**Kick-off: field phenotyping rover with a robot arm**

An integrator who equips crop-research stations needs a battery rover. It drives between two plant rows, scans the plants, and carries a hand tool round a chosen plant with an arm and hand. Each station adds its own instruments, so their places must be movable without drilling. We will build 3 a year.

- **Field:** rows stand 760 mm apart, with stems up to 30 mm thick that the rover must not touch. Headlands are 1.6 m wide. Ground clearance is at least 110 mm.
- **Driving:** at least 0.8 m/s, and slopes of 20 % in any direction. At most 95 kg, to spare damp soil.
- **Tool:** 1.3 kg, with a round handle of 35 mm. It must get 900 mm to either side of the rover's centre line at any height from 0.8 to 1.3 m, and return to a point within 3 mm.
- **Power:** 24 V, 3 hours a charge with the wheels turning a fifth of the time. One person changes the battery in the field with hand tools.
- **Stop:** an emergency stop cuts every drive. The tool may then move at no more than 250 mm/s.
- **Surroundings:** dust, dew and a passing shower. No leads outside the moving arm, where leaves would catch them.
- **Supplied instruments:** a stereo camera 277 mm wide with a 1/4-20 thread, its lenses at least 1.4 m up; a planar lidar that looks ahead; a satellite antenna; a tag reader; air sensors at three heights.
- **Spares:** stations stock NEMA 17 motors. Any small stepper should have that flange.

We are a small machining and sheet-metal shop with a nylon powder printer that takes pieces up to 300 mm. We have no moulds and no composite lay-up.

The designer's answer:

**Between the rows**

Rows 760 mm apart with 30 mm stems leave 730 mm. I set the outside of the tyres at 670, which gives 30 mm a side. Tyres of 330 mm put the axles 165 up and the hull's belly at 132.

Steered wheels would need linkages and a turning circle. With fixed wheels the rover turns on the spot, and the wheel corners sweep 2 × √(335² + 421²) = 1.08 m. The price is scrub. At 95 kg and a friction of 0.6 the turn takes 0.6 × 932 N × 0.256 m = 143 Nm, or 42 Nm from each side's drive. A 20 % ramp with a tenth of the weight as rolling drag takes 276 N, or 23 Nm a side. One geared 24 V motor a side, 30 Nm rated and 70 peak, climbs on its rated torque and turns on its peak. A motor on each wheel would double the gearboxes and drivers, so a toothed belt ties the rear axle to the front one.

The 20 mm axles are 42CrMo4. A threefold jolt 34 mm outside the outer bearing gives 24 Nm, and scrub at the tyre adds 23. On 785 mm³ that is 60 MPa.

Three hulls a year rule out press tools. I laser-cut and bend 5052 sheet and weld it: a 3 mm pan between 5 mm side plates, frame and box in one. Welding pulls such a hull out of true. Each gearbox therefore rides on its axle, and a 210 mm arm takes its torque to a soft bush, with 70 / 0.21 = 333 N at peak.

**Reaching the far side of a plant**

The shoulder axis stands 1,081 mm up. At 0.8 m height and 900 mm out, an arm fixed on the centre line must reach √(900² + 281²) = 943 mm, fully stretched and with no freedom to turn the tool. A longer arm overloads its own shoulder, as I show below. I put a shorter arm on a cross slide instead. With 354 mm of travel its foot stands from 124 mm on one side of the centre line to 230 on the other; the motor takes room at one end. On the worse side the arm now needs √(776² + 281²) = 825 mm of its 906.

A belt could drive the slide. But on a 20 % side slope the moving 9.2 kg pull with 18 N, and with the power off a belt carriage would roll away. A ball screw of 4 mm lead turns that pull into 0.011 Nm at the motor. A NEMA 17 stepper drives it at 60 mm/s. The stretched arm tips the carriage with about 35 Nm; over rails 70 mm apart that is 250 N on each of two runners, which is light work for 12 mm guides. Bed, carriage and end blocks are milled from 6061. Pins locate the end blocks on the bed, and each piece from the carriage up to the arm's foot. The arm's four screws would cut into the counterbores of the ball nut's block, so a separate adapter plate takes them.

The worst tipping case is nose down on a 20 % ramp with the arm straight ahead. It tips with about 58 Nm against 109 from the 68 kg that stay put, if the vehicle's centre of mass lies midway between the axles and 0.45 m up. A sealed lead-acid pack of 14 kg in the tail helps here. A lithium pack would be lighter, but I want the weight low and at the rear.

**Joints that carry their own arm**

Stretched out, J2 carries 1.3 × 9.81 × 0.906 = 11.6 Nm of tool and, by my estimate, 18.6 of arm: 30.2 Nm. The large motor gives 0.29 Nm. Through 136:1 and a gear that passes on 0.7, that is 27.6, too little; through 160:1 it is 32.5. So J2 gets 160:1. J3 needs about 12 of 27 Nm and J4 about 4.4 of 6; J5 and J6 need less. J1 sees only the slope's share, about 6 of 27 Nm.

A planetary gear with 0.2 degrees of play would lose 3.2 mm at the hand, more than the whole allowance. I use strain-wave gears, each with a frameless motor and a crossed roller bearing, in two sizes of module: three large and three small. Housings are turned 6061. The rotor shafts are hollow, so the bus runs through every joint and its slip ring.

J2 has only about 2 Nm to spare, so metal shells of the same form would be too heavy, and composite is out. The shells are sintered PA12, bonded to turned aluminium collars that hold the fits and screws. Nylon alone would let the upper arm sag about 18 mm at the hand. A 35 x 15 x 2 box tube inside brings that to about 3 mm. The link is 493 mm long and the printer takes 300, so it is two like halves over that tube.

In the hand a thumb closes between two fingers. Each small gearmotor gives 0.09 Nm on an M4 screw, about 210 N at the nut. On a lever of at least 9 mm that is 1.9 Nm at the knuckle, or about 42 N at the handle. Thumb and fingers together hold 42 N at a friction of 0.5, against 13 N of tool. The screws keep the grip without power.

**Instruments, leads and water**

A welded tube frame would need drilling for each station. I use 20 mm slotted profile, sawn and screwed: a hoop 600 mm above the deck, a shelf for the slide, and a mast. The camera stands on a plate tapped 1/4-20.

An open cable slot would let water into the hull. The roof under the deck's slot is therefore closed, and carries twelve sealed sockets on a raised bar. Foam seals the roof's hatch and seams, and the pan has drains. Two leads hang in loops behind the arm's foot for the slide's travel. With all nine arm and finger motors at their peaks the bus carries 3 × 2 + 3 × 0.7 + 3 × 0.5 = 9.6 A, so the power slip rings are 10 A.

The stop button drops a contactor, which lays 1 ohm across the drives' rail. The arm has no holding brakes: the sinking J2 motor makes 0.68 A, which needs about 4.1 V and so 7.7 degrees a second.

**Building and opening it**

The hull is welded and coated first. Drives, battery, equipment bay, roof and covers follow, then deck, frame and slide. The joint modules are run in on the bench, and the arm is built from the foot outward, each bus lead plugged in before its joint closes. Forearm, wrists and hand are put together first and go on as one. Motor drivers are reached with the front bumper and hood off. The computer lies under the deck, which must be lifted with all that stands on it. I accept that for a closed deck.

**Against the brief**

- Rows: met in width, 30 mm a side. Whether the steering holds that, also across a slope, has to be tested.
- Headland: met. The wheels sweep 1.08 m, and the folded arm stays within 1.4 m.
- Clearance: met, 125 mm under the wheel bearings' housings and 129 under the hull's screw heads.
- Speed: met. At 347 degrees a second the 330 mm tyres run 1.0 m/s, against 0.8.
- Slopes: met for torque and tipping, missed for standing. There is no parking brake, so chocks go with each rover. Rolling off, it could hurt someone: each gearmotor needs a spring-applied brake, worked out to hold 20 % without pitching the rover over when it stops.
- Mass: likely met, but to be weighed. I estimate 76 kg by groups and nearer 84 piece by piece, and the brakes add more.
- Tool and reach: reach met, 825 of 906 mm. The load isn't shown yet: J2 has 7 % in hand at full stretch, on estimated arm masses. The arm must be weighed, and J2 run at that load until its heat settles; if it fails, it needs a stronger motor. The joints have no hard stops, and the arm can reach the mast. The model limits only J2 and J3, each by itself, so the controller still needs limits that keep the arm clear.
- Handle: met; the hand closes on about 28 mm and up. A finger takes about 3.4 s.
- Return within 3 mm: to be tested.
- 3 hours: met by the sum, and to be tested. I count about 390 Wh. A common 20 Ah pack is rated over twenty hours, and at this rate gives about three quarters of its nominal 480 Wh, or 360. A larger pack would foul the trays beside it, so I use two traction blocks of the same size, rated over two hours: 24 × 20 = 480 Wh. That leaves 90 for the brakes' coils while the pack is new. Worn to 80 % it gives 384, too little, so it must be replaced before then.
- Battery change: met. Four screws free the tail and two the strap.
- Stop: likely missed on a slope, to be tested on the level. J2 alone moves the tool at about 120 mm/s; the other joints sink too and bring it near 250. On a slope the rover also creeps against its electric braking, and the limit is then likely to be missed. The wheel brakes cure that, and a holding brake on J2, which needs a longer housing and a deeper shoulder, leaves about 130 mm/s.
- Weather: missed at the ball screw, and otherwise to be tested. A printed hood, open below, keeps rain off the slide's motor and coupling. The screw itself stands open and needs bellows. How short they fold has to be worked out, for they may cost travel. Even with 30 mm less at each end the arm needs √(806² + 281²) = 854 mm of its 906.
- Leads: met from the foot upward, missed behind it. Two leads hang there in loops. A cable chain must keep leaves off them, and its way through the slide's travel has to be worked out.
- Instruments: met on the frame, with the lenses at 1.56 m and slots for the stations' own. The lidar and the tag reader stand on fixed threads in the deck. The top bar and mast, 200 mm above the satellite antenna, shade it; if a reception test shows that this matters, it must move up to the top bar.
- NEMA 17: met at the slide.

**Not yet in the model that follows**

- Holding up its release: the brakes on wheels and J2.
- Needed before field use: bellows and cable chain.

design.py (build123d, millimetres) builds the pieces and their assembly, and ends with product, the parts list, where each made piece names the folder of its shop programs. Its other words: bodies: what moves as one, the first standing still; joins: how the copies of a body hold; joints: a tree, each at 0 in the pose drawn; stops: copies that meet at the end of a range; loops: pins that close a linkage; couples: gears, screws, belts and cables; rolls: how it runs on the floor; springs: their two ends; cables: drawn only; order: each copy with the way it comes from, and how far; show: about six seconds of the product at work; along: threaded on before the wire is fixed; yearly: how many are made in a year; spec: the ratings, loads, sizes and flows of such a product; drives: what moves each axis; tools: tool points with their payload. Part 1 of 5:

FILE: design.py
"""Field phenotyping rover: a skid-steer vehicle, a slotted frame with a camera mast, a cross slide and a six-axis arm with a three-finger hand."""

import math
from contextlib import contextmanager
from functools import cache
from typing import NamedTuple

from build123d import *


# Vehicle. It faces -y. Heights of the hull count from its belly.
TYRE_D, TYRE_W, RIM_D, LUGS, LUG_H = 330, 114, 152, 16, 15
WHEELBASE, TRACK, BELLY = 512, 556, 132
AXLE_H = TYRE_D / 2 - BELLY
HULL_X, HULL_Y, HULL_H = 206, 421, 223  # half width, half length, height
KNEE, LIP, BROW, SKIRT = 71, 118, 123, 68  # pan's upper bend and rim, hood's bend and lower edge
HIP, CROWN_Y = (350, 192), 270  # the hood's upper bends
PAN_T, SIDE_T, SIDE_R, SKIN_T, SKIN_R = 3, 5, 7.5, 2, 3
EDGE_BREAK = 0.3  # on cut edges that a hand meets
LEDGE_W, LEDGE_Y = 36, 260  # the side plates' top flange
HOOD_EDGE, TAIL_EDGE, SEAM, ROOF_T = -250, 201, 3, 3  # a foam strip fills each seam with the roof
HATCH, HATCH_Y, DRAINS, DRAIN_D = (300, 215, 15), 42.5, (280, 660), 6  # the roof's hatch lies under the closed part of the deck
PANEL_SCREWS = [(y, 165) for y in (-340, -115, 115, 340)]
TAIL_SCREW_Y, SKIRT_SCREWS, CONTROLS = 240, (50, 107), {"Stop button": 130, "Power button": 0, "Key switch": -130, "Charge socket": 65}
CONTROL_D = 22  # IEC 60947-5-1 panel hole, 22.3
BUMPER_D, BUMPER_WALL, BUMPER_Y, BUMPER_H = 20, 2, 482, 93
BUMPER_X, BUMPER_R, BUMPER_SWEEP, BUMPER_TIP = 205, 60, 45, 30
STAY_X, STAY_D, STAY_WALL, STAY_L = 108, 12, 2.5, 70

# Lengths along an axle count outward from the side plate. Wheel drive
WHEEL_BEARING = (20, 42, 12)  # 6004, sealed on both sides
AXLE_D, COLLAR_D, COLLAR_L, AXLE_OUT = 20, 25, 20, 76
DRIVE_IN, IDLER_IN = -143, -49
KEY_W, KEY_L, KEY_DEPTH, HUB_KEY, PULLEY_KEY, GEAR_KEY = 6, 22, 3.5, 61, -28, -105
CARRIER_D, CARRIER_L, CARRIER_FLANGE, CARRIER_T, CARRIER_PCD, CARRIER_BORE = 52, 48, 80, 8, 66, 36
END_WASHER_T = 4
TAKE_UP, NUT_PLATE = 3, (76, 50, 5)  # a carrier slides so far each way in the side plate's slots
LUG, LUG_Y, LUG_FIX, JACK_H, JACK_L = (16, 40, 12), 55, 13, 6, 30  # the jack screw's lug: its size and its way from the axle
HUB_FACE, HUB_D, HUB_T, HUB_PILOT, WHEEL_PCD, WEB_T = TRACK / 2 - HULL_X, 104, 10, 50, 80, 3
PULLEY_TEETH, PULLEY_D, PULLEY_L, BELT_W, BELT_T = 20, 49.6, 50, 30, 2.6  # HTD 8M
GEAR_X, GEAR_W, GEAR_SCREWS = 102, 76, [(u, v) for u in (-30, 30) for v in (-16, 44)]
TORQUE_ARM, TORQUE_PIN, TORQUE_BUSH = 210, (12, 16), (20, 8, 25, 2)  # the pin's diameter and length; the bush's, and its flange's
STAND, STAND_GAP = (60, 55), 6  # width and height; how far it stands from the torque arm

# Equipment bay, battery and fuses. The battery is charged through the tail, and it and the fuses are changed with the tail off
BAY_H, BAY_T, BAY_WALL, BAY_X, BAY_Y = 94, 3, 122, 165, 150
PILLAR_D, PILLARS = 14, [(-30, -54), (30, -54), (-110, 131), (110, 131)]
UNITS = {  # x, y, length, width, height. On the bay's floor, with all their screws under the hatch
    "Computer": [(-60, 40, 170, 170, 55)],
    "Converter": [(62, -15, 60, 55, 28)],
    "Contactor": [(122, -15, 50, 45, 40)],
}
WALL_UNIT_H = 52
WALL_UNITS = {  # x, z, length, width, height. On the outside of the bay's front wall, where they are changed with only the bumper and the hood off
    "Motor driver": [(i * 120, WALL_UNIT_H, 56, 50, 26) for i in (-1, 1)],
    "Radio switch": [(-52, WALL_UNIT_H, 66, 55, 26)],
    "Stepper driver": [(36, WALL_UNIT_H, 86, 55, 22)],
}
MOTOR_PORT, RADIO_PORT, STEPPER_PORT, PORT_D, PORT_H = 100, -52, 36, 28, {-1: 100, 1: 85}  # the front wall's ports lie above its units
BAY_PORTS = [(x, -1) for x in (-MOTOR_PORT, RADIO_PORT, STEPPER_PORT, MOTOR_PORT)] + [(x, 1) for x in (-145, -110, 110, 145)]
TRAY, TRAY_X, TRAY_Y, TRAY_H = (76, 108, 3), 163, 318, 85  # one on each side of the battery
TRAY_UNITS = {
    "Fuse block": [(i * TRAY_X, 290, 70, 40, 32) for i in (1, -1)],  # before the contactor, and behind it
    "Battery plug": [(TRAY_X, 348, 66, 36, 16)],
    "Brake resistor": [(-TRAY_X, 348, 66, 36, 16)],
}
MAIN_BOARD, MAIN_BOARD_AT, MAIN_BOARD_INSET, BOARD_T, POST_H = (100, 70), (90, 60), 5, 1.6, 8
BATTERY, BATTERY_Y, STRAP_W, STRAP_FOOT = (181, 165, 170), 252, 40, 30
POLE_COVER, POLE_COVER_Y, HANDLE = (140, 36, 14), 58, (100, 64, 34, 18)  # the handle's well, and its bar's width
CRADLE_W, CRADLE_T, FOAM, FOAM_X, FOAM_GAP = 9, 6, (30, 30, 4.3), 72, 4  # the pads are 6 thick before the strap squeezes them

# Deck. BAR is the 20 x 20 slotted profile with a 6 mm slot.
BAR, SLOT_W, SLOT_LIP, SLOT_DEPTH, CORE_D = 20, 6.2, 1.8, 6.1, 4.2
RAIL_X, RAIL_FRONT, RAIL_L = 185, -260, 455
SEAL_LAND, SEAL_W, SEAL_H, SEAL_SUNK = 4, 15, 28, 2.5  # a closed foam frame round the hatch, at its free height; roof and deck squeeze it to 20
RAIL_SCREWS, DECK_SCREWS = (-240, -120, 30, 170), (-215, -165, -10, 140)
DECK_X, DECK_FRONT, DECK_REAR, DECK_T, DECK_NOSE, DECK_TAIL = 295, -445, 225, 6, 52, 20
DECK_Z = BELLY + HULL_H + ROOF_T + BAR + DECK_T
GRIP_SLOTS, GRIP_SLOT_W = [(215, -360, 170), (246, -389, 88)], 16
CABLE_SLOT_Y, CABLE_SLOT = -105, (342, 28, 8)
SPARE_SCREWS, TIE_MOUNT, TIE_MOUNTS = [(125, -265), (260, -222)], (19, 19, 5), [(180, -70), (268, -168)]  # screws in the spare fixing holes of each side
SOCKET_D, SOCKET_PITCH, PLUG_TOP, SOCKET_TAIL = 12, 18, 25, 27  # a socket's boot reaches through the roof
ROOF_SOCKETS = {  # the roof is closed under the slot, and each lead plugs into a sealed socket there, so many pitches from the middle
    "reader": -8, "camera": -7, "air": -6, "aerial -1": -5, "aerial 1": -4, "lidar data": -3, "slide motor": -2, "limits": -1, "arm data": 0, "arm power": 1, "lidar power": 2, "antenna": 3,
}
SOCKET_BAR, SOCKET_BAR_X, SOCKET_BAR_FIX = (240, 20, 22), -45, 114

# Frame.
HOOP_X, HOOP_Y, HOOP_H = 267, -55, 600
HOOP_TOP = DECK_Z + HOOP_H - BAR / 2
SHELF_Z, SHELF_FRONT, CROSS_Z = 660, -418, 670
FRONT_SLOPE, REAR_SLOPE, STRUT_SLOPE, REAR_TOP, STRUT_Y = 50, 65, 45, 930, -93
STEEPEST_CUT = 60  # the rear brace's upper mitre
LINK_PITCH, LINK_W, LINK_T = 60, 18, 3
CORNER_T, CORNER_HOLE = 3, 12
MAST_L, CAMERA_PLATE, CAMERA_THREAD = 545, (86, 40, 6), (6.35, 1.27)  # 1/4-20 UNC
AIR_SENSORS = (1030, 1230, 1430)
DISH_PLATE, DISH_SCREWS, DISH_FIX = (190, 90, 3), (80, 70), 85
AERIAL_X, AERIAL_RISE, AERIAL_REACH, AERIAL_LEAN = 173, 20, 34, 7
LIDAR_Y, LIDAR_LIFT, LIDAR_BACK, LIDAR_SCREWS = -385, 5, 54, [(x, z) for x in (-30, 30) for z in (70, 120)]
EASEL, EASEL_T, EASEL_FEET = (130, 70, 145), 3, [(x, y) for x in (-40, 40) for y in (25, 55)]
READER_AT, READER_FIX = (-215, -150), 32
STUDS_X = (-160, -60, 40, 140)
POST_CLIPS, MAST_CLIPS, STRUT_CLIP = (470, 800), (1130, 1350), 190  # heights, and the way up the strut

# Slide. Its origin lies under the middle of its section, at x = 0.
SLIDE_Y, SLIDE_Z, BED_X, BED_L = -372, 690, -197, 500
BED_W, BED_H, CHANNEL_W, CHANNEL_FLOOR, BED_PORT = 90, 28, 46, 6, (33, 14)
GUIDE_W, LEDGE_H, GUIDE_PLAY = 12, 2, 0.5  # the front rail lies against a milled ledge, and the rear one is set by the carriage
PIN, END_PIN_H, TABLE_PINS, PLINTH_PINS = (4, 12), 6, (-60, 60), (-17, 17)  # locating pins
BED_FIX_X, BEARER_Y, GUIDE_Y, GUIDE_PITCH = (-150, 30, 210), 34, 35, 25
BED_SPARES, BED_SPARE_H = (50, 250, 450), 20  # tapped holes in the bed's front, for accessories
BED_DRAIN = 10  # the channel's floor has a drain so far from each end, under the screw
SCREW_H, SCREW_D, SCREW_LEAD, JOURNAL_D = 25, 12, 4, 8
END_BLOCK, END_SEAT, END_SEAT_L, KEEPER_FIX = (23, 96, 62), 22, 11, 17
MOUNT, MOUNT_WALL, MOUNT_GAP, MOUNT_SCREWS = (60, 84, 60), 12, 52, [(y, z) for y in (-34, 34) for z in (32, 52)]
MOTOR_HOOD_T, MOTOR_HOOD_LAP, MOTOR_HOOD_FIX = (3, 5), 14, 15  # its walls and roof; how far it laps over the end block
NEMA_PITCH, NEMA_PILOT = 31, 22  # NEMA 17
CARRIAGE_X, CARRIAGE, CARRIAGE_H, ADAPTER_T = 38, (140, 120, 15), 41, 12
RUNNER_X, RUNNER_HOLES, RUNNER_PLUG = 38, 20, (5, 7)  # MGN12H; a grease plug's diameter and height
ADAPTER_FIX, ADAPTER_BEVEL = (120, 104), 2.5
NUT_BLOCK, NUT_D, NUT_FIX, NUT_BLOCK_FIX = (26, 42, 32), 22, 16, (14, 32)
PLINTH, PLINTH_FIX, BUFFER_T = (45, 45, 48), 24, 3
SWITCH_X, SWITCH_H, SWITCH_OFF = (-128, 234), 13, 5  # they stand off the bed, out of the runners' way
FLAG, FLAG_FIX, FLAG_GAP = (24, 15, 2), 6, 1.5  # length, foot, thickness. It covers half a switch 8 before the buffer, and all of it 2 before

FOOT_H, SHOULDER_H, UPPER_L, FORE_L, FORE_OFFSET = 156.75, 118.75, 410, 207.3, 9.8
WRIST_BEND, WRIST_L, GRASP = 60, 42.8, 160
POSE = (-2, 33, 155, 96, 177, -55)
J2_SWING, J3_SWING = 133, 161
WALL = 2.7  # the palm's
SPINE, SPINE_X, SPINE_Z, BOND = (35, 15, 2, 1.5), 40, 27.5, 0.15  # the upper arm's box tube: width, height, wall, corner; where it begins; its glue line
HEAD_ROOM = [(36, 24), (34, 30), (24, 38.5), (9, 43)]  # radius, height of the dome over a large module
SHOULDER_DUCT = [(8, 30), (29, 46), (34, 72), (34, 96)]  # x, z
FORE_ROOM, FORE_DROOP = [(20, 9), (60, 9), (90, 11.5), (120, 16.5), (160, 22)], 8  # x, radius of the forearm's hollow, and its slope
BASE_H, BASE_D, BASE_SPIGOT, BASE_TOP, BASE_FLOOR, BASE_POCKET = 22, 70, 65, 34, 12, 44
FOOT_BOARD_D, FOOT_BOARD_PCD = 62, 54
FOOT_R = (36, 41.5)  # at the base and under the first joint
PORT_PANEL, PORT_PANEL_Z, PORT_FACE, SOCKETS, SOCKET_WAY = (34, 56), 68, 46, (-13, 13), 14


class Module(NamedTuple):
    """A joint module. Its z runs from the motor to the output, and is 0 between the two shells."""

    name: str
    seat: float  # the diameter that the shells take
    collar: float  # the shells' diameter under the ring
    motor: tuple  # stator outside, inside
    cross: tuple  # crossed roller bearing: bore, outside, width
    cup: float  # flexspline
    spline: float  # circular spline
    count: int  # screws in a circle
    nose: tuple  # flexspline screws: size, circle
    reach: int  # length of the radial screws
    sleeve: tuple  # the collar's end that is bonded into a shell: diameter, length
    flange: tuple  # screws of the flange on the bearing's outer ring: size, circle
    lock: float  # thread of the lock ring on its inner ring
    boss: float  # the flexspline's


LARGE = Module("Large", 74.5, 81.4, (50, 28), (30, 55, 10), 43, 60, 6, (3, 21), 8, (75.6, 8), (2.5, 62), 28, 27.2)
SMALL = Module("Small", 58, 63.2, (38, 22), (25, 41, 8), 35.6, 50, 4, (2.5, 18), 6, (58.4, 5), (2, 47), 24, 23)
MODULES, RATIOS = (LARGE, LARGE, LARGE, SMALL, SMALL, SMALL), (136, 160, 136, 110, 110, 110)
MOTOR_TORQUE, GEAR_YIELD = {"Large": (0.29, 0.38), "Small": (0.08, 0.125)}, 0.7  # rated and peak, N m; the share that the gear passes on
# Inside a module
GAP, SEAT_L, COLLAR_END, RADIAL_Z, SEAT_PLAY = 0.5, 9.8, 11, 5.6, 0.06
FACE_Z, RACE_Z, NOSE_Z, SPLINE_Z, LID_Z, LID_T, LID_TOP = -1, 2, 14.5, 21, 26, 2.5, 30
FRONT_Z, STATOR_Z, STATOR_L, REAR_Z, BACK_Z, CAP_T, CAP_Z, BOARD_Z = -6, -8, 14, -22, -23, 2.5, -29, -30.5
ROTOR_BEARING, ROTOR_SEAT, ROTOR_COLLAR, WAVE_SEAT, SHAFT_BORE = (10, 19, 5), 12, 14, 9, 6.8  # 6800
SHAFT_END, SHAFT_WAIST, SPACER_D, NOSE_BORE = -28.8, 9.8, 12, 13
CLAMP_RECESS, CLAMP_GAP = 0.5, 0.1  # a flange or keeper takes its bearing's ring so deep, and stands so far off its own seat
FLANGE_T, LOCK_T, LOCK_WALL, ROTOR_KEEPER = 3, 2.5, 5, (16, 31, 2, 24.5)  # the keeper's bore, outside, thickness and screw circle
GAUGE_HOLE, GAUGE_EXIT, GAUGE_GROOVE, GAUGE_NOTCH = 2, 11.6, (5, 2), 3  # the groove's width and depth
MAGNET, POLE_PAIRS, HALL_R, HALL_WINDOW = (14, 1.5), 8, 6.6, 5  # the encoder's ring has as many poles as the motor
DOWEL_D, DOWEL_L = 3, 6
DIAMOND_HEAD, DIAMOND_LAND, DIAMOND_WIDTH = 3.2, 1.2, 2.5  # a relieved dowel's head
TUBE_D, TUBE_WALL, TUBE_TOP, HUB_END, CAP_HUB = 6, 0.5, 28, -33, 8
SLIP_D, SLIP_L, SLIP_FIX, SLIP_EAR = 26, 6, 31, 1.5
LIP_W, LIP_SEAT, WAVE_GAP, STATOR_GAP = 2.5, 1.7, 0.6, 0.3
BOARD_D, BOARD_PCD, RING_T, RING_PLAY, RING_GRIP = 40, 32, 1.6, 0.3, 0.3
BRIDGE, BRIDGE_AT, THERMAL_PAD = (9.7, 4.4, 1.2), (-3.5, 14), (11, 7.5, 3)  # the motor bridge's case and its place under the board; its pad's length, width and corner
RING_TURNS = (0, 90, 180, 0, -90, 90)  # each joint ring's slit looks down or to the rear

# A shell is a run of ovals in its side plane: inner edge, outer edge, half width.
HEAD = [((41.5, 11), (-41.5, 11), 41.5), ((42, 13), (-41, 21), 41.3), ((44, 15), (-37, 32), 40.5), ((47, 16), (-27, 42), 39), ((51, 16), (-10, 47.5), 37), ((57, 15), (15, 49), 34)]
UPPER_ROWS = HEAD + [((67, 13), (45, 48.5), 31), ((90, 11), (83, 46.5), 27), ((140, 10), (140, 44), 24)]
FORE_ROWS = HEAD + [((66, 13), (44, 48), 31), ((85, 8), (78, 45), 27), ((115, -2), (115, 42), 25), ((150, -13), (150, 41), 27.5), ((178, -20.5), (178, 41.5), 31)]
SHOULDER_ROWS = [((-41.5, 11), (41.5, 11), 41.5), ((-40.5, 24), (41.8, 22), 41), ((-30, 38), (42.5, 35), 39), ((-6, 48), (44, 52), 35), ((10, 55), (47, 75), 33)]
SMALL_R, WRIST_STRAIGHT = 32.3, 16

# Hand. The thumb lies toward +y, and closes between the two fingers.
PALM_LOBES = (47, 46, 37, 34, 37, 46, 54, 48, 42)  # radii from the thumb round to the far side
PALM_ROWS = [(11, 0, 1), (25, 0.04, 1), (45, 0.24, 1), (65, 0.56, 1), (82, 0.88, 1), (93, 1, 1), (101, 1, 0.92), (107, 1, 0.66)]  # height, share of the lobes, scale
PALM_ROOM, HAND_BOARD_D, HAND_BOARD_Z, HAND_POSTS = 5, 44, 44, [(-15, 7), (15, 7)]
KNUCKLES, KNUCKLE_Z, KNUCKLE_TILT = [(0, 31.3, 90), (21.5, -27, -90), (-21.5, -27, -90)], 114.7, 20
FINGER_L, TIP_L, FINGER_W, TONGUE_W, ROD_SLOT, ROOT_R = 44, 44, 20, 10, 3.8, 6.5
FINGER_FACE, TIP_FACE = -7, -6
FINGER_STOP, FINGER_SHUT, FINGER_OPEN, TIP_CURL = -44, -35, 30, 50  # from the line of the motor; at their stops the pads have passed each other by 11
HEEL, ROD_L, ROD_W, ROD_T, LEAD_X, LEAD_L, NUT_PIN_X, MOTOR_Z = (4, -4.5), 51, 5.6, 3, 8, 33, 15, -37
FINGER_NUT, PAD_T = (4, 18, -18.5, -8, 3, 8), 2  # from x, to x, underside, shoulder, ears, width
ROD_SILL = 1.8  # the knuckle's back wall ends in a land under the rod
GUIDE_TOP = -4.3  # the inner wall of the nut's guide; 8 of the nut still bear on it with the finger shut and its tip curled

PITCH = {2: 0.4, 2.5: 0.45, 3: 0.5, 4: 0.7, 5: 0.8, 6: 1, 6.35: 1.27, 8: 1.25, 12: 1, 22: 1, 24: 0.5, 28: 0.5}  # fine from M12 on
CORE = {2: 1.6, 2.5: 2.05, 3: 2.5, 4: 3.3, 5: 4.2, 6: 5, 6.35: 5.1, 8: 6.8, 12: 11}
CLEAR = {2: 2.4, 2.5: 2.9, 3: 3.4, 4: 4.5, 5: 5.5, 6: 6.6, 8: 9}
CLINCH_HOLE, WASHER_T, THICK_WASHER = 8.7, 1, (15, 2)
PRESS, JOURNAL_FIT, LIGHT_FIT = 0.02, 0.01, 0.005  # interference: hubs, pins and wheel bearings' housings; axles and crossed rollers; small ball bearings
SLIP_FIT = 0.02  # play of keyed hubs and dowelled rings
X, Y, Z = Vector(1, 0, 0), Vector(0, 1, 0), Vector(0, 0, 1)
CUT, SIDES = Mode.SUBTRACT, (-1, 1)


# ---------------------------------------------------------------- features


def sin(a):
    return math.sin(math.radians(a))


def cos(a):
    return math.cos(math.radians(a))


def tan(a):
    return math.tan(math.radians(a))


def circle(d, count, start=0):
    return [(d / 2 * cos(start + 360 * k / count), d / 2 * sin(start + 360 * k / count)) for k in range(count)]


def corners(length, width):
    return [(i * length / 2, j * width / 2) for i in SIDES for j in SIDES]


def facing(at, z_dir, x_dir=None):
    return Location(Plane(origin=at, x_dir=x_dir, z_dir=z_dir))


def block(x0, x1, y0, y1, z0, z1, mode=Mode.ADD):
    with Locations(((x0 + x1) / 2, (y0 + y1) / 2, (z0 + z1) / 2)):
        Box(abs(x1 - x0), abs(y1 - y0), abs(z1 - z0), mode=mode)


def rod(at, along, d, length, mode=Mode.ADD):
    add(Solid.make_cylinder(d / 2, length, Plane(origin=at, z_dir=along)), mode=mode)


def broken(profile):
    """The corners of a profile; one with a third number is chamfered by so much."""
    out = []
    for k, p in enumerate(profile):
        if len(p) == 2:
            out.append(tuple(p))
            continue
        for q in (profile[k - 1], profile[(k + 1) % len(profile)]):
            share = p[2] / math.dist(p[:2], q[:2])
            out.append((p[0] + (q[0] - p[0]) * share, p[1] + (q[1] - p[1]) * share))
    return out


def outline(points, plane=Plane.XY):
    """A face in that plane; a corner with a third number is rounded by so much."""
    with BuildSketch() as sketch:
        with BuildLine():
            Polyline(*[p[:2] for p in points], close=True)
        make_face()
        for p in points:
            if len(p) == 3:
                fillet(sketch.vertices().sort_by_distance((*p[:2], 0))[0], p[2])
    return sketch.face().moved(Location(plane))


def prism(points, plane, start, end, mode=Mode.ADD):
    extrude(outline(points, plane.offset(start)), end - start, dir=plane.z_dir, mode=mode)


def spun(profile, mode=Mode.ADD):
    """Revolves a profile of (radius, z) about z."""
    revolve(outline(broken(profile), Plane.XZ), Axis.Z, mode=mode)


def band(bore, outside, z0, z1, edge=0):
    tip = (edge,) if edge else ()
    return [(bore / 2, z0, *tip), (outside / 2, z0, *tip), (outside / 2, z1, *tip), (bore / 2, z1, *tip)]


def folded(line, t, r):
    """The section of a bent sheet: t thick to the left of a line of points, with inner radius r."""
    points = [Vector(*p) for p in line]
    runs = [(b - a).normalized() for a, b in zip(points, points[1:])]
    near, far = [], []
    for k, p in enumerate(points):
        a, b = runs[max(k - 1, 0)], runs[min(k, len(runs) - 1)]
        q = p + Z.cross(a + b) * (t / (1 + a.dot(b)))
        turn = a.cross(b).Z
        near.append((p.X, p.Y, r + t * (turn > 0)) if turn else (p.X, p.Y))
        far.append((q.X, q.Y, r + t * (turn < 0)) if turn else (q.X, q.Y))
    return near + far[::-1]


class Bore(NamedTuple):
    at: tuple
    along: Vector
    d: float
    depth: float
    thread: bool = False
    blind: bool = False
    sink: float = 0

    @property
    def drilled(self):
        """How deep the tap drill's full diameter goes."""
        return round(self.depth + 1.6 * PITCH[self.d], 1)


def tapped(at, along, size, depth, blind=True):
    return Bore(tuple(at), along, size, depth, True, blind)


def drill(bores):
    """Cuts plain, countersunk and tapped holes; a blind one ends in the drill's point."""
    tools = []
    for b in bores:
        r = b.d / 2
        mouth = [(0, 0.5), (b.sink / 2, 0.5), (b.sink / 2, 0), (r, r - b.sink / 2)] if b.sink else [(0, 0), (r, 0)]
        end = [(0, -b.depth - 0.3 * b.d * b.blind)]
        if b.blind and b.thread:
            end = [(CORE[b.d] / 2, -b.depth), (CORE[b.d] / 2, -b.drilled), (0, -b.drilled - 0.3 * CORE[b.d])]
        section = Face(Wire.make_polygon([(x, 0, z) for x, z in mouth + [(r, -b.depth)] + end]))
        tools.append(Solid.revolve(section, 360, Axis.Z).moved(facing(b.at, -b.along)))
    add(tools, mode=CUT)


def break_edges(part, t, size):
    """Breaks both edges of a sheet's cut outline."""
    cut = [f for f in part.faces().filter_by(GeomType.PLANE) if f.area < t * f.outer_wire().length / 2]
    if size:
        chamfer([e for f in cut for e in f.edges() if abs(e.length - t) > 0.01], size)


def threads(bores, male=False):
    return [{"male": male, "d": b.d, "pitch": PITCH[b.d], "from": list(b.at), "to": list(Vector(b.at) + b.along * b.depth)} for b in bores if b.thread]


def turned(profile, bores=()):
    with BuildPart() as part:
        spun(profile)
        if bores:
            drill(bores)
    return part.part


def plate(points, t, bores=()):
    with BuildPart() as part:
        prism(points, Plane.XY, 0, t)
        drill(bores)
    return part.part


def oblong(length, width, r=0):
    return [(i * length / 2, j * width / 2, r)[: 3 if r else 2] for i, j in ((-1, -1), (1, -1), (1, 1), (-1, 1))]


# ---------------------------------------------------------------- standard parts

HEADS = {  # diameter, height, key
    "ISO4762": {2: (3.8, 2, 1.5), 2.5: (4.5, 2.5, 2), 3: (5.5, 3, 2.5), 4: (7, 4, 3), 5: (8.5, 5, 4), 6: (10, 6, 5), 8: (13, 8, 6)},
    "ISO7380": {3: (5.7, 1.65, 2), 4: (7.6, 2.2, 2.5), 5: (9.5, 2.75, 3), 6: (10.5, 3.3, 4)},
    "ISO10642": {2: (4.5, 1.24, 1.3), 2.5: (5.6, 1.55, 1.5), 3: (6.72, 1.86, 2), 5: (11.2, 3.1, 3)},
    "TAPPING": {2.2: (4.2, 1.8, 1.3)},
}


def make_screw(standard, d, length):
    across, high, key = HEADS[standard][d]
    r, top = across / 2, 0 if standard == "ISO10642" else high
    head = {"ISO4762": [(d / 2, 0), (r, 0), (r, high, d / 12)], "ISO10642": [(d / 2, -high), (r, 0)]}.get(standard, [(d / 2, 0), (r, 0), (r, 0.15 * high), (0.85 * r, 0.5 * high), (0.42 * r, high)])
    with BuildPart() as part:
        spun([(0, -length), (d / 2, -length, d / 10), *head, (0, top)])
        with BuildSketch(Plane.XY.offset(top)):
            RegularPolygon(key / 2, 6, major_radius=False)
        extrude(amount=-0.55 * high, mode=CUT)
    return part.part


def make_set_screw(d, length):
    with BuildPart() as part:
        spun([(0, -length), (d / 2, -length, d / 6), (d / 2, 0, d / 10), (0, 0)])
        with BuildSketch():
            RegularPolygon(d / 4, 6, major_radius=False)
        extrude(amount=-d / 2, mode=CUT)
    return part.part


def make_nut(d, flats, high):
    with BuildPart() as part:
        with BuildSketch():
            RegularPolygon(flats / 2, 6, major_radius=False)
            Circle(d / 2, mode=CUT)
        extrude(amount=high)
    return part.part


def make_lock_nut():
    with BuildPart() as part:
        add(make_nut(5, 8, 4.7))
        spun([(2.5, 4.7), (3.75, 4.7), (3.2, 6.2), (2.5, 6.2)])
    return part.part


def make_ring(bore, outside, high, edge=0):
    return turned(band(bore, outside, 0, high, edge))


def make_race(bearing, outer, split=0.32):
    """One ring of a rolling bearing; the balls or rollers go with the outer one."""
    bore, outside, width = bearing
    part = bore + split * (outside - bore)
    return make_ring(part + 0.1, outside, width, 0.3) if outer else make_ring(bore, part, width, 0.2)


def make_pin(d, length):
    return turned([(0, 0), (d / 2, 0, d / 10), (d / 2, length, d / 10), (0, length)])


def make_clinch_nut():
    return turned([(3, -0.9), (CLINCH_HOLE / 2, -0.9), (CLINCH_HOLE / 2, 0), (5.5, 0), (5.5, 4), (3, 4)])


SLOT_NUT = [tapped((0, 0, -0.6), -Z, 5, 4.4, False)]


def make_slot_nut():
    """Its origin lies in the bar's face, and x runs along the slot."""
    half = [(3, -0.6), (3, -SLOT_LIP), (5, -SLOT_LIP), (5, -3.6), (3.6, -5)]
    with BuildPart() as part:
        prism(half + [(-y, z) for y, z in half[::-1]], Plane.YZ, -5, 5)
        drill(SLOT_NUT)
    return part.part


CLIP_WINDOW = (11.5, 27.5, 1.5, 6.5)  # from x, to x, floor, roof


def make_cable_clip():
    """Its tab is screwed to a bar at the origin, and the leads run along y through its window."""
    x0, x1, floor, roof = CLIP_WINDOW
    with BuildPart() as part:
        prism([(-6, 0), (x1 + 1.5, 0, 2), (x1 + 1.5, roof + 1.5, 2), (x0 - 1.5, roof + 1.5, 2), (x0 - 1.5, LINK_T), (-6, LINK_T)], Plane.XZ, -6, 6)
        prism([(x0, floor, 1), (x1, floor, 1), (x1, roof, 1), (x0, roof, 1)], Plane.XZ, -6, 6, CUT)
        drill([Bore((0, 0, 0), Z, CLEAR[5], LINK_T)])
    return part.part


def make_corner():
    """Cast corner bracket; its legs run along x and z."""
    with BuildPart() as part:
        prism([(0, 0), (BAR, 0), (BAR, CORNER_T), (CORNER_T, BAR), (0, BAR)], Plane.XZ, -9, 9)
        block(CORNER_T, BAR, -7, 7, CORNER_T, BAR, CUT)
        drill([Bore((CORNER_HOLE, 0, 0), Z, CLEAR[5], CORNER_T), Bore((0, 0, CORNER_HOLE), X, CLEAR[5], CORNER_T)])
    return part.part


# ---------------------------------------------------------------- vehicle

PAN_X = HULL_X - SIDE_T
AXLES = [j * WHEELBASE / 2 for j in SIDES]
CARRIER_SCREWS = [(i * CARRIER_PCD / 2 * cos(30), j * CARRIER_PCD / 2 * sin(30)) for i in SIDES for j in SIDES]
STRAP_X = BATTERY[0] / 2 + SKIN_T + STRAP_FOOT - 10
LUG_SCREWS = [(y - math.copysign(LUG_Y, y), AXLE_H + j * LUG_FIX) for y in AXLES for j in SIDES]
SIDE_BORES = [tapped((0, y, z), -X, 5, SIDE_T, False) for y, z in PANEL_SCREWS + LUG_SCREWS] + [
    tapped((RAIL_X - HULL_X, y, HULL_H), -Z, 5, SIDE_T, False) for y in sorted({j * y for y in (*RAIL_SCREWS, TAIL_SCREW_Y) for j in SIDES})
]


def stay_holes(j):
    return [Bore((i * STAY_X, j * (HULL_Y - PAN_T), BUMPER_H), Y * j, CLEAR[6], PAN_T + SKIN_T) for i in SIDES]


SKIRT_HOLES = [Bore((i * SKIRT_SCREWS[0], HULL_Y - PAN_T, SKIRT_SCREWS[1]), Y, CLEAR[6], PAN_T + SKIN_T) for i in SIDES]
PAN_NUTS = stay_holes(-1) + stay_holes(1) + SKIRT_HOLES


def make_pan():
    half = [(HULL_Y - KNEE, 0), (HULL_Y, KNEE), (HULL_Y, LIP)]
    with BuildPart() as part:
        prism(folded([(-y, z) for y, z in half[::-1]] + half, PAN_T, SKIN_R), Plane.YZ, -PAN_X, PAN_X)
        drill([b._replace(d=CLINCH_HOLE) for b in PAN_NUTS])
        drill([Bore((x, y, 0), Z, CLEAR[5], PAN_T) for x, y in PILLARS] + [Bore((x, y, 0), Z, DRAIN_D, PAN_T) for x, y in corners(*DRAINS)])
    return part.part


def make_side_plate(edge=EDGE_BREAK):
    """Its outer face lies at x = 0. It is the same either way round."""
    neck = HULL_H - SIDE_T - SIDE_R - 2
    half = [(HULL_Y - KNEE, 0, 6), (HULL_Y - 0.5, KNEE - 0.5, 6), (HULL_Y - 0.5, BROW - 0.5, 8), (HIP[0], HIP[1] - 1, 8), (LEDGE_Y + 44, neck)]
    with BuildPart() as part:
        prism(half + [(-p[0], *p[1:]) for p in half[::-1]], Plane.YZ, -SIDE_T, 0)
        prism(folded([(0, neck), (0, HULL_H), (-LEDGE_W, HULL_H)], SIDE_T, SIDE_R), Plane.XZ, -LEDGE_Y, LEDGE_Y)
        break_edges(part, SIDE_T, edge)
        with BuildSketch(Plane.YZ):
            with Locations(*[(y, AXLE_H) for y in AXLES]):
                SlotCenterToCenter(2 * TAKE_UP, CARRIER_BORE)
                with Locations(*CARRIER_SCREWS):
                    SlotCenterToCenter(2 * TAKE_UP, CLEAR[6])
        extrude(amount=-SIDE_T, mode=CUT)
        drill(SIDE_BORES)
    return part.part


NUT_PLATE_BORES = [tapped((u, v, NUT_PLATE[2]), -Z, 6, NUT_PLATE[2], False) for u, v in CARRIER_SCREWS]


def make_nut_plate():
    """It lies inside the side plate, and slides with the carrier."""
    return plate(oblong(*NUT_PLATE[:2], 6), NUT_PLATE[2], [Bore((0, 0, 0), Z, CARRIER_BORE, NUT_PLATE[2])] + NUT_PLATE_BORES)


LUG_OUTLINE = oblong(*LUG[:2], 2)
LUG_BORES = [Bore((0, j * LUG_FIX, LUG[2]), -Z, CLEAR[5], LUG[2]) for j in SIDES] + [tapped((-LUG[0] / 2, 0, JACK_H), X, 6, LUG[0], False)]


def make_tension_lug():
    """Its jack screw pushes the carrier away from the other axle, and so tensions the belt."""
    return plate(LUG_OUTLINE, LUG[2], LUG_BORES)


def make_torque_arm():
    """The gearbox rides on its axle, and this arm only keeps it from turning. Its origin is on the axle, and x points to the rear."""
    (x0, y0), (x1, y1), edge = GEAR_SCREWS[0], GEAR_SCREWS[-1], 10
    shape = [(x0 - edge, y0 - edge, 8), (x1 + edge, y0 - edge, 8), (TORQUE_ARM + edge, -edge, 8), (TORQUE_ARM + edge, edge, 8), (x1 + edge, y1 + edge, 8), (x0 - edge, y1 + edge, 8)]
    return plate(shape, SIDE_T, [Bore((0, 0, 0), Z, CARRIER_BORE, SIDE_T), Bore((TORQUE_ARM, 0, 0), Z, CLEAR[5], SIDE_T)] + [Bore((u, v, 0), Z, CLEAR[6], SIDE_T) for u, v in GEAR_SCREWS])


def make_torque_bush():
    """The torque arm's pin slides and tilts in it, so the welded hull need not be true to the axle. It carries 330 N at the peak torque."""
    r, length, flange, t = TORQUE_BUSH[0] / 2 + 0.2, TORQUE_BUSH[1], TORQUE_BUSH[2] / 2, TORQUE_BUSH[3]
    return turned([(TORQUE_PIN[0] / 2, -t, 1), (flange, -t), (flange, 0), (r, 0), (r, length, 1), (TORQUE_PIN[0] / 2, length)])


def make_motor_stand():
    """Takes the gearbox's torque from the end of its arm; its origin is on the pin."""
    x, foot = STAND[0] / 2, PAN_T - AXLE_H
    return plate([(-x, foot), (x, foot), (x - 10, foot + STAND[1], 10), (10 - x, foot + STAND[1], 10)], SIDE_T, [Bore((0, 0, 0), Z, TORQUE_BUSH[0], SIDE_T)])


def make_hood(edge=EDGE_BREAK):
    """It is held by the bumper's stays and tucked under the deck rails, and pulls off forward for the motors, their drivers, the radio and the belts."""
    with BuildPart() as part:
        prism(folded([(-HULL_Y, SKIRT), (-HULL_Y, BROW), (-HIP[0], HIP[1]), (-CROWN_Y, HULL_H), (HOOD_EDGE, HULL_H)], SKIN_T, SKIN_R), Plane.YZ, -HULL_X - SKIN_T, HULL_X + SKIN_T)
        break_edges(part, SKIN_T, edge)
        drill(stay_holes(-1))
    return part.part


def make_roof():
    with BuildPart() as part:
        block(-HULL_X - SKIN_T, HULL_X + SKIN_T, HOOD_EDGE + SEAM, TAIL_EDGE - SEAM, 0, ROOF_T)
        prism([(u, v + HATCH_Y, r) for u, v, r in oblong(*HATCH)], Plane.XY, 0, ROOF_T, CUT)
        drill([Bore((i * RAIL_X, y, 0), Z, CLEAR[6], ROOF_T) for i in SIDES for y in RAIL_SCREWS])
        drill([Bore((k * SOCKET_PITCH, CABLE_SLOT_Y, 0), Z, SOCKET_D, ROOF_T) for k in ROOF_SOCKETS.values()])
        drill([Bore((SOCKET_BAR_X + i * SOCKET_BAR_FIX, CABLE_SLOT_Y, 0), Z, CLEAR[5], ROOF_T) for i in SIDES])
    return part.part


def make_seam_seal():
    """It sticks to the roof's edge at y = 0, and has its free thickness; the hood or the tail squeezes it by a quarter."""
    with BuildPart() as part:
        block(-HULL_X - SKIN_T, HULL_X + SKIN_T, 0, SEAM + 1, 0, ROOF_T)
    return part.part


SOCKET_THREAD = [Bore((0, 0, 0), -Z, SOCKET_D, 8, True)]


SOCKET_SEATS = [tapped((k * SOCKET_PITCH - SOCKET_BAR_X, 0, SOCKET_BAR[2]), -Z, SOCKET_D, 10, False) for k in ROOF_SOCKETS.values()]
SOCKET_WAYS = [Bore(b.at, -Z, CORE[SOCKET_D], SOCKET_BAR[2]) for b in SOCKET_SEATS]
SOCKET_BAR_BORES = [tapped((i * SOCKET_BAR_FIX, 0, 0), Z, 5, 11) for i in SIDES]


def make_socket_bar():
    return plate(oblong(*SOCKET_BAR[:2]), SOCKET_BAR[2], SOCKET_WAYS + SOCKET_SEATS + SOCKET_BAR_BORES)


def make_roof_socket():
    r = SOCKET_D / 2
    return turned([(0, -SOCKET_TAIL), (4.5, -SOCKET_TAIL), (4.5, -8), (r, -8), (r, 0), (8, 0), (8, 3, 0.5), (5.5, 3), (5.5, 6), (6.5, 6), (6.5, 19, 0.5), (5, 19), (4, PLUG_TOP), (0, PLUG_TOP)])


TAIL_WAY = Vector(0, HIP[1] - BROW, HULL_Y - HIP[0]).normalized()


def on_tail(x):
    return Vector(x, (HULL_Y + HIP[0]) / 2, (BROW + HIP[1]) / 2) + TAIL_WAY * SKIN_T


def make_tail(edge=EDGE_BREAK):
    """It is notched round the bumper's stays, and lifts off for the battery."""
    with BuildPart() as part:
        prism(folded([(TAIL_EDGE, HULL_H), (CROWN_Y, HULL_H), HIP, (HULL_Y, BROW), (HULL_Y, SKIRT)], SKIN_T, SKIN_R), Plane.YZ, -HULL_X - SKIN_T, HULL_X + SKIN_T)
        with BuildSketch(Plane.XZ.offset(-HULL_Y)):
            with Locations(*[(i * STAY_X, SKIRT) for i in SIDES]):
                SlotCenterToCenter(2 * (BUMPER_H - SKIRT), STAY_D + 2, rotation=90)
        extrude(amount=-SKIN_T, mode=CUT)
        break_edges(part, SKIN_T, edge)
        drill(SKIRT_HOLES + [Bore((i * RAIL_X, TAIL_SCREW_Y, HULL_H), Z, CLEAR[6], SKIN_T) for i in SIDES])
        drill([Bore(on_tail(x), -TAIL_WAY, CONTROL_D + 0.3, SKIN_T) for x in CONTROLS.values()])
    return part.part


def make_side_panel():
    half = [(HULL_Y - 0.5, LIP - 12), (HULL_Y - 0.5, BROW, 6), (HIP[0], HIP[1] - 0.6, 6), (CROWN_Y, HULL_H - 0.5, 6)]
    return plate(half + [(-p[0], *p[1:]) for p in half[::-1]], SKIN_T, [Bore((y, z, 0), Z, CLEAR[5], SKIN_T) for y, z in PANEL_SCREWS])


def bumper_end(i):
    """Where the bumper's bend begins and ends, where its tip lies, and which way that points."""
    way = Vector(i * cos(BUMPER_SWEEP), sin(BUMPER_SWEEP), 0)
    bend = Vector(i * (BUMPER_X + BUMPER_R * sin(BUMPER_SWEEP)), BUMPER_R * (1 - cos(BUMPER_SWEEP)), 0)
    return X * (i * BUMPER_X), bend, bend + way * BUMPER_TIP, way


BUMPER_BORES = [Bore((i * STAY_X, -BUMPER_D / 2, 0), Y, STAY_D + 0.2, BUMPER_D) for i in SIDES]


def make_bumper():
    with BuildPart() as part:
        with BuildLine() as path:
            Line(bumper_end(-1)[0], bumper_end(1)[0])
            for i in SIDES:
                start, bend, tip, way = bumper_end(i)
                TangentArc(start, bend, tangent=X * i)
                Line(bend, tip)
        with BuildSketch(Plane(origin=tip, z_dir=way)):
            Circle(BUMPER_D / 2)
            Circle(BUMPER_D / 2 - BUMPER_WALL, mode=CUT)
        sweep(path=path.wire())
        drill([b._replace(at=Vector(b.at) - Y, depth=BUMPER_D + 2) for b in BUMPER_BORES])
    return part.part


def make_tube_plug():
    r = BUMPER_D / 2
    ribs = [p for z in (-10, -7, -4) for p in ((r - BUMPER_WALL - 1, z), (r - BUMPER_WALL + 0.04, z + 1), (r - BUMPER_WALL + 0.04, z + 2), (r - BUMPER_WALL - 1, z + 2))]
    return turned([(0, -10), *ribs, (r - BUMPER_WALL - 1, 0), (r, 0), (r, 3, 1.5), (0, 3)])


def make_stay():
    return make_ring(STAY_D - 2 * STAY_WALL, STAY_D, STAY_L)


CARRIER_STACK = 2 * WHEEL_BEARING[2] + COLLAR_L
CARRIER = [
    ((WHEEL_BEARING[1] - PRESS) / 2, 0, 0.5), (CARRIER_FLANGE / 2, 0, 0.5), (CARRIER_FLANGE / 2, CARRIER_T, 0.5), (CARRIER_D / 2, CARRIER_T),
    (CARRIER_D / 2, CARRIER_L, 1), (CARRIER_BORE / 2, CARRIER_L, 0.5), (CARRIER_BORE / 2, CARRIER_STACK), ((WHEEL_BEARING[1] - PRESS) / 2, CARRIER_STACK),
]
CARRIER_BORES = [Bore((u, v, 0), Z, CLEAR[6], CARRIER_T) for u, v in CARRIER_SCREWS]


def make_carrier():
    return turned(CARRIER, CARRIER_BORES)


def axle_profile(inner):
    start, r, seat = WHEEL_BEARING[2], (AXLE_D - SLIP_FIT) / 2, (AXLE_D + JOURNAL_FIT) / 2
    return [
        (0, inner), (r, inner, 1), (r, 0), (seat, 0), (seat, start), (COLLAR_D / 2, start, 0.5), (COLLAR_D / 2, start + COLLAR_L, 0.5),
        (seat, start + COLLAR_L), (seat, CARRIER_STACK), (r, CARRIER_STACK), (r, AXLE_OUT, 1), (0, AXLE_OUT),
    ]


def axle_bores(inner):
    return [tapped((0, 0, inner), Z, 8, 18), tapped((0, 0, AXLE_OUT), -Z, 8, 18)]


def axle_keys(inner):
    return [z for z in (HUB_KEY, PULLEY_KEY, GEAR_KEY) if z > inner]


def make_axle(inner):
    with BuildPart() as part:
        spun(axle_profile(inner))
        drill(axle_bores(inner))
        with BuildSketch(Plane.YZ.offset(AXLE_D / 2 - KEY_DEPTH)):
            with Locations(*[(0, z) for z in axle_keys(inner)]):
                SlotOverall(KEY_L, KEY_W, rotation=90)
        extrude(amount=KEY_W, mode=CUT)
    return part.part


def make_drive_axle():
    return make_axle(DRIVE_IN)


def make_idler_axle():
    return make_axle(IDLER_IN)


def make_key():  # DIN 6885 A
    with BuildPart() as part:
        with BuildSketch(Plane.YZ.offset(AXLE_D / 2 - KEY_DEPTH)):
            SlotOverall(KEY_L, KEY_W, rotation=90)
        extrude(amount=KEY_W)
    return part.part


KEYWAY_TO, HUB_BORE = AXLE_D / 2 + 2.8, AXLE_D
HUB = [
    (HUB_BORE / 2, CARRIER_STACK, 0.5), (13.4, CARRIER_STACK), (13.4, CARRIER_STACK + 0.5), (16, CARRIER_STACK + 0.5, 0.3), (16, CARRIER_L + 2), (20, CARRIER_L + 2, 0.5),
    (20, HUB_FACE - HUB_T), (HUB_D / 2, HUB_FACE - HUB_T, 0.5), (HUB_D / 2, HUB_FACE, 0.5), (HUB_PILOT / 2, HUB_FACE), (HUB_PILOT / 2, AXLE_OUT + 1, 1), (HUB_BORE / 2, AXLE_OUT + 1, 0.5),
]
HUB_BORES = [tapped((u, v, HUB_FACE), -Z, 8, HUB_T, False) for u, v in circle(WHEEL_PCD, 4, 45)]


def keyway(z0, z1):
    block(0, KEYWAY_TO, -KEY_W / 2, KEY_W / 2, z0, z1, CUT)


def make_hub():
    with BuildPart() as part:
        spun(HUB)
        keyway(CARRIER_STACK, AXLE_OUT + 1)
        drill(HUB_BORES)
    return part.part


def make_rim():
    """Its web lies on z = 0."""
    r, w = RIM_D / 2, 44
    lip = [(r - 2.5, w + 2.5), (r + 10, w + 2.5), (r + 10, w), (r, w)]
    section = [(HUB_PILOT / 2 + 0.1, WEB_T), (r - 2.5, WEB_T), *lip, *[(x, -z) for x, z in lip[::-1]], (r - 2.5, 0), (HUB_PILOT / 2 + 0.1, 0)]
    with BuildPart() as part:
        spun(section)
        drill([Bore((u, v, 0), Z, CLEAR[8], WEB_T) for u, v in circle(WHEEL_PCD, 4, 45)])
        rod((r - 3, 0, 22), Vector(-1, 0, 1), 7, 26)  # valve
    return part.part


def tyre_section(half):
    return outline(half + [(p[0], -p[1], *p[2:]) for p in half[::-1]], Plane.XZ)


def lug(j):
    """One bar of the chevron, on that side of the tread."""
    w, top = TYRE_W / 2, TYRE_D / 2
    rows = [(-5, 0, top - LUG_H - 4, top, 14), (26, 10, top - LUG_H - 6, top, 17), (w - 12, 13.5, top - 32, top - 4, 18), (w, 15.5, top - 40, top - 16, 19)]  # z, angle, root, crest, width
    return Solid.make_loft([Wire.make_polygon([Vector(r, i * width / 2, j * z).rotate(Axis.Z, angle) for r, i in ((root, -1.2), (crest, -1), (crest, 1), (root, 1.2))]) for z, angle, root, crest, width in rows], ruled=True)

def make_tyre():
    r, w, top = RIM_D / 2, TYRE_W / 2, TYRE_D / 2
    with BuildPart() as part:
        revolve(tyre_section([(r, 44), (r + 11, 44), (r + 32, w - 3, 25), (top - LUG_H, w - 3, 22)]), Axis.Z)
        add([lug(1 if k % 2 else -1).rotate(Axis.Z, 180 * k / LUGS) for k in range(2 * LUGS)])
        revolve(tyre_section([(r - 1, 36), (r + 13, 36), (r + 34, w - 11, 20), (top - LUG_H - 7, w - 11, 18)]), Axis.Z, mode=CUT)
    return part.part


def make_pulley():
    r, z0 = PULLEY_D / 2, -PULLEY_L
    with BuildPart() as part:
        spun([(HUB_BORE / 2, z0, 1), (r + 3.5, z0), (r + 3.5, z0 + 3), (r, z0 + 3), (r, z0 + 35), (r + 3.5, z0 + 35), (r + 3.5, z0 + 38), (16, z0 + 38), (16, -0.5), (13.4, -0.5), (13.4, 0), (HUB_BORE / 2, 0, 1)])
        with BuildSketch(Plane.XY.offset(z0 + 3)):
            with PolarLocations(r - 0.8, PULLEY_TEETH):
                Circle(2.6)
        extrude(amount=32, mode=CUT)
        keyway(z0, 0)
    return part.part


def make_belt():  # its teeth are left off
    with BuildPart() as part:
        with BuildSketch():
            SlotCenterToCenter(WHEELBASE, PULLEY_D + 2 * BELT_T)
            SlotCenterToCenter(WHEELBASE, PULLEY_D, mode=CUT)
        extrude(amount=BELT_W / 2, both=True)
    return part.part


GEAR_BORES = [tapped((i * GEAR_W / 2, u, v), X * -i, 6, 14) for i in SIDES for u, v in GEAR_SCREWS]
MOTOR_H, MOTOR_END, QUILL_D = 15, 196, 32


def make_gearmotor():
    """Right-angle gearbox round the axle (x), with its motor and encoder toward +y."""
    with BuildPart() as part:
        prism([(-40, -27, 10), (38, -27, 4), (38, 56, 4), (-40, 56, 10)], Plane.YZ, -GEAR_W / 2, GEAR_W / 2)
        rod((0, 38, MOTOR_H), Y, 66, 50)
        rod((0, 88, MOTOR_H), Y, 74, MOTOR_END - 88)
        rod((0, MOTOR_END, MOTOR_H), Y, 44, 24)
        drill([Bore((-GEAR_W / 2, 0, 0), X, QUILL_D + 0.1, GEAR_W)] + GEAR_BORES)
    return part.part


def make_gear_quill():
    with BuildPart() as part:
        spun(band(HUB_BORE, QUILL_D, DRIVE_IN - 1, -PULLEY_L, 0.5))
        keyway(DRIVE_IN - 1, -PULLEY_L)
    return part.part


PILLAR = [(0, 0), (PILLAR_D / 2, 0), (PILLAR_D / 2, BAY_H - PAN_T), (0, BAY_H - PAN_T)]
PILLAR_BORES = [tapped((0, 0, 0), Z, 5, 12), tapped((0, 0, BAY_H - PAN_T), -Z, 5, 12)]


def make_pillar():
    return turned(PILLAR, PILLAR_BORES)


UNIT_LUG, UNIT_LUG_T = 10, 3


def unit_lugs(length, width):
    """Where a unit is screwed down from above: at all four corners, or at two if it is small."""
    return [(u, v) for u, v in corners(length - UNIT_LUG, width - UNIT_LUG) if length > 100 or u * v > 0]


def unit_screws(units):
    return [(x + u, y + v) for each in units.values() for x, y, length, width, _ in each for u, v in unit_lugs(length, width)]


UNIT_SCREWS = unit_screws(UNITS)
TRAY_BORES = [tapped((x - TRAY_X, y - TRAY_Y, TRAY[2]), -Z, 3, TRAY[2], False) for x, y in unit_screws(TRAY_UNITS) if x > 0]
MAIN_BOARD_HOLES = corners(MAIN_BOARD[0] - 2 * MAIN_BOARD_INSET, MAIN_BOARD[1] - 2 * MAIN_BOARD_INSET)
MAIN_BOARD_POSTS = [(MAIN_BOARD_AT[0] + u, MAIN_BOARD_AT[1] + v) for u, v in MAIN_BOARD_HOLES]
BAY_BORES = [tapped((x, y, BAY_T), -Z, 3, BAY_T, False) for x, y in MAIN_BOARD_POSTS + UNIT_SCREWS] + [tapped((x, -BAY_Y, z), Y, 3, BAY_T, False) for x, z in unit_screws(WALL_UNITS)]


def make_bay():
    with BuildPart() as part:
        prism(folded([(-BAY_Y, BAY_WALL), (-BAY_Y, 0), (BAY_Y, 0), (BAY_Y, BAY_WALL)], BAY_T, SKIN_R), Plane.YZ, -BAY_X, BAY_X)
        drill([Bore((x, y, 0), Z, CLEAR[5], BAY_T) for x, y in PILLARS] + BAY_BORES)
        drill([Bore((x, j * BAY_Y, PORT_H[j]), Y * -j, PORT_D, BAY_T) for x, j in BAY_PORTS])
    return part.part


def make_tray():
    return plate(oblong(*TRAY[:2], 2), TRAY[2], TRAY_BORES)


def make_grommet():
    r = PORT_D / 2
    return turned([(r - 2, -1.5), (r + 2.5, -1.5), (r + 2.5, 0), (r, 0), (r, BAY_T), (r + 2.5, BAY_T), (r + 2.5, BAY_T + 1.5), (r - 2, BAY_T + 1.5)])


def make_unit(name):
    """A cased electrical unit: fins on top, and a plain strip along its middle."""
    _, _, length, width, high = (UNITS | WALL_UNITS | TRAY_UNITS)[name][0]
    with BuildPart() as part:
        prism(oblong(length, width, 3), Plane.XY, 0, high)
        with BuildSketch(Plane.XY.offset(high)):
            with Locations((0, -width / 4 - 4), (0, width / 4 + 4)):
                with GridLocations(8, 0, length // 8 - 1, 1):
                    Rectangle(4, width / 2 - 8)
        extrude(amount=-5, mode=CUT)
        with BuildSketch(Plane.XY.offset(UNIT_LUG_T)):
            with Locations(*unit_lugs(length, width)):
                Rectangle(UNIT_LUG, UNIT_LUG)
        extrude(amount=high, mode=CUT)
        drill([Bore((u, v, 0), Z, CLEAR[3], UNIT_LUG_T) for u, v in unit_lugs(length, width)])
    return part.part


def make_main_board():
    return plate(oblong(*MAIN_BOARD, 3), BOARD_T, [Bore((u, v, 0), Z, 3.2, BOARD_T) for u, v in MAIN_BOARD_HOLES])


def make_battery_plug():
    """Its base is screwed down at two opposite corners; the half on the battery's leads pulls off."""
    _, _, length, width, high = TRAY_UNITS["Battery plug"][0]
    with BuildPart() as part:
        prism(oblong(length, width, 3), Plane.XY, 0, UNIT_LUG_T)
        prism(oblong(length - 2 * UNIT_LUG, width - 4, 2), Plane.XY, UNIT_LUG_T, high)
        block(-0.5, 0.5, -width / 2, width / 2, high - 2, high, CUT)
        drill([Bore((u, v, 0), Z, CLEAR[3], UNIT_LUG_T) for u, v in unit_lugs(length, width)])
    return part.part


def make_battery():
    """Its poles and its fuse lie under a cover at the rear. By its handle it comes up 45, back 57, and then straight up."""
    top, (length, width, deep, bar) = BATTERY[2], HANDLE
    with BuildPart() as part:
        prism(oblong(*BATTERY[:2], 5), Plane.XY, 0, top)
        prism([(u, v + POLE_COVER_Y, r) for u, v, r in oblong(*POLE_COVER[:2], 4)], Plane.XY, top, top + POLE_COVER[2])
        prism(oblong(length, width, 10), Plane.XY, top - deep, top, CUT)
        prism([(u, v + top - 5, r) for u, v, r in oblong(bar, 10, 4)], Plane.YZ, -length / 2, length / 2)
    return part.part


CRADLE_BORES = [tapped((i * STRAP_X, 0, CRADLE_T), -Z, 5, CRADLE_T, False) for i in SIDES]
STRAP_BORES = [Bore((i * STRAP_X, 0, 0), Z, CLEAR[5], SKIN_T) for i in SIDES]
STRAP_H = BATTERY[2] + FOAM_GAP - CRADLE_T


def make_battery_cradle():
    """A frame round the battery's foot, with an ear for each end of the strap."""
    window = (BATTERY[0] + 2, BATTERY[1] + 2)
    with BuildPart() as part:
        with BuildSketch():
            RectangleRounded(window[0] + 2 * CRADLE_W, window[1] + 2 * CRADLE_W, 8)
            RectangleRounded(2 * STRAP_X + 20, STRAP_W, 4)
            RectangleRounded(*window, 4, mode=CUT)
        extrude(amount=CRADLE_T)
        drill(CRADLE_BORES)
    return part.part


def make_foam_pad():
    with BuildPart() as part:
        block(-FOAM[0] / 2, FOAM[0] / 2, -FOAM[1] / 2, FOAM[1] / 2, -FOAM[2], 0)
    return part.part


def make_battery_strap():
    x, top = BATTERY[0] / 2, STRAP_H
    half = [(x + 0.5 + SKIN_R, top), (x + 0.5 + SKIN_R, 0), (x + SKIN_T + STRAP_FOOT, 0)]
    with BuildPart() as part:
        prism(folded([(-u, v) for u, v in half[::-1]] + half, SKIN_T, SKIN_R), Plane.XZ, -STRAP_W / 2, STRAP_W / 2)
        drill(STRAP_BORES)
    return part.part


CONTROL_THREAD, CONTROL_L = [Bore((0, 0, 0), -Z, CONTROL_D, 12, True)], 36


def make_control(name):
    r = CONTROL_D / 2
    top = {"Stop button": [(9, 5), (9, 14), (20, 14), (20, 22, 4), (0, 25)], "Power button": [(9, 5), (9, 7, 0.5), (0, 7)], "Key switch": [(8, 5), (8, 12, 1), (0, 12)], "Charge socket": [(12, 5), (12, 16, 1.5), (0, 16)]}[name]
    with BuildPart() as part:
        spun([(0, -CONTROL_L), (r - 1, -CONTROL_L), (r - 1, -12), (r, -12), (r, 0), (14.5, 0), (14.5, 5, 1.5), *top])
        if name == "Key switch":
            prism([(-4, 12), (4, 12), (10, 22, 3), (10, 34, 5), (-10, 34, 5), (-10, 22, 3)], Plane.XZ, -1, 1)
    return part.part


# ---------------------------------------------------------------- deck and frame


def slot_points(x, y, turn):
    """One slot of the profile, in the face whose middle is (x, y) and which looks that way."""
    half = [(SLOT_W / 2, 0), (SLOT_W / 2, SLOT_LIP), (5.5, SLOT_LIP), (5.5, 3.4), (2.8, SLOT_DEPTH)]
    return [(x - deep * cos(turn) - side * sin(turn), y - deep * sin(turn) + side * cos(turn)) for side, deep in [(-u, v) for u, v in half] + half[::-1]]


def bar_section(cells):
    """The outline of a profile so many cells wide, its screw ports and its void."""
    h, xs = BAR / 2, [BAR * (k - (cells - 1) / 2) for k in range(cells)]
    w, edge = cells * h, []
    for turn, faces, corner in ((0, [(w, 0)], (w, h)), (90, [(x, h) for x in xs[::-1]], (-w, h)), (180, [(-w, 0)], (-w, -h)), (270, [(x, -h) for x in xs], (w, -h))):
        edge += [p for face in faces for p in slot_points(*face, turn)] + [(*corner, 0.8)]
    void = [(2.7, -8.2), (2.7, -6.2), (6.1, -2.8), (6.1, 2.8), (2.7, 6.2), (2.7, 8.2)]
    return broken(edge), xs, [void + [(-x, -y) for x, y in void]] if cells > 1 else []


class Bar(NamedTuple):
    """A length of profile along z; a mitre tilts its end about y. The sunk holes are counterbored, so that a screw's head bears on the core and not on the slot's lips."""

    length: float
    bores: list = []
    mitres: tuple = (0, 0)
    cells: int = 1
    sunk: list = []
    edge: float = 0  # the break on ends that lie open


def across(z, along):
    return Bore(tuple(Z * z - along * (BAR / 2)), along, CLEAR[5], BAR)


def port(z, x=0):
    return tapped((x, 0, z), -Z if z else Z, 5, 16, False)


SPAN = 2 * HOOP_X - BAR
BEARERS = [SLIDE_Y + j * BEARER_Y for j in SIDES]
FRONT_FOOT = HOOP_Y - (HOOP_TOP - SHELF_Z - BAR / 2) / tan(FRONT_SLOPE)
REAR_FOOT = HOOP_Y + (REAR_TOP - DECK_Z) / tan(REAR_SLOPE)
SHELF_BOLTS = {"front foot": FRONT_FOOT - BAR / 2 / tan(FRONT_SLOPE), "strut top": STRUT_Y - (SHELF_Z - DECK_Z) / tan(STRUT_SLOPE)}
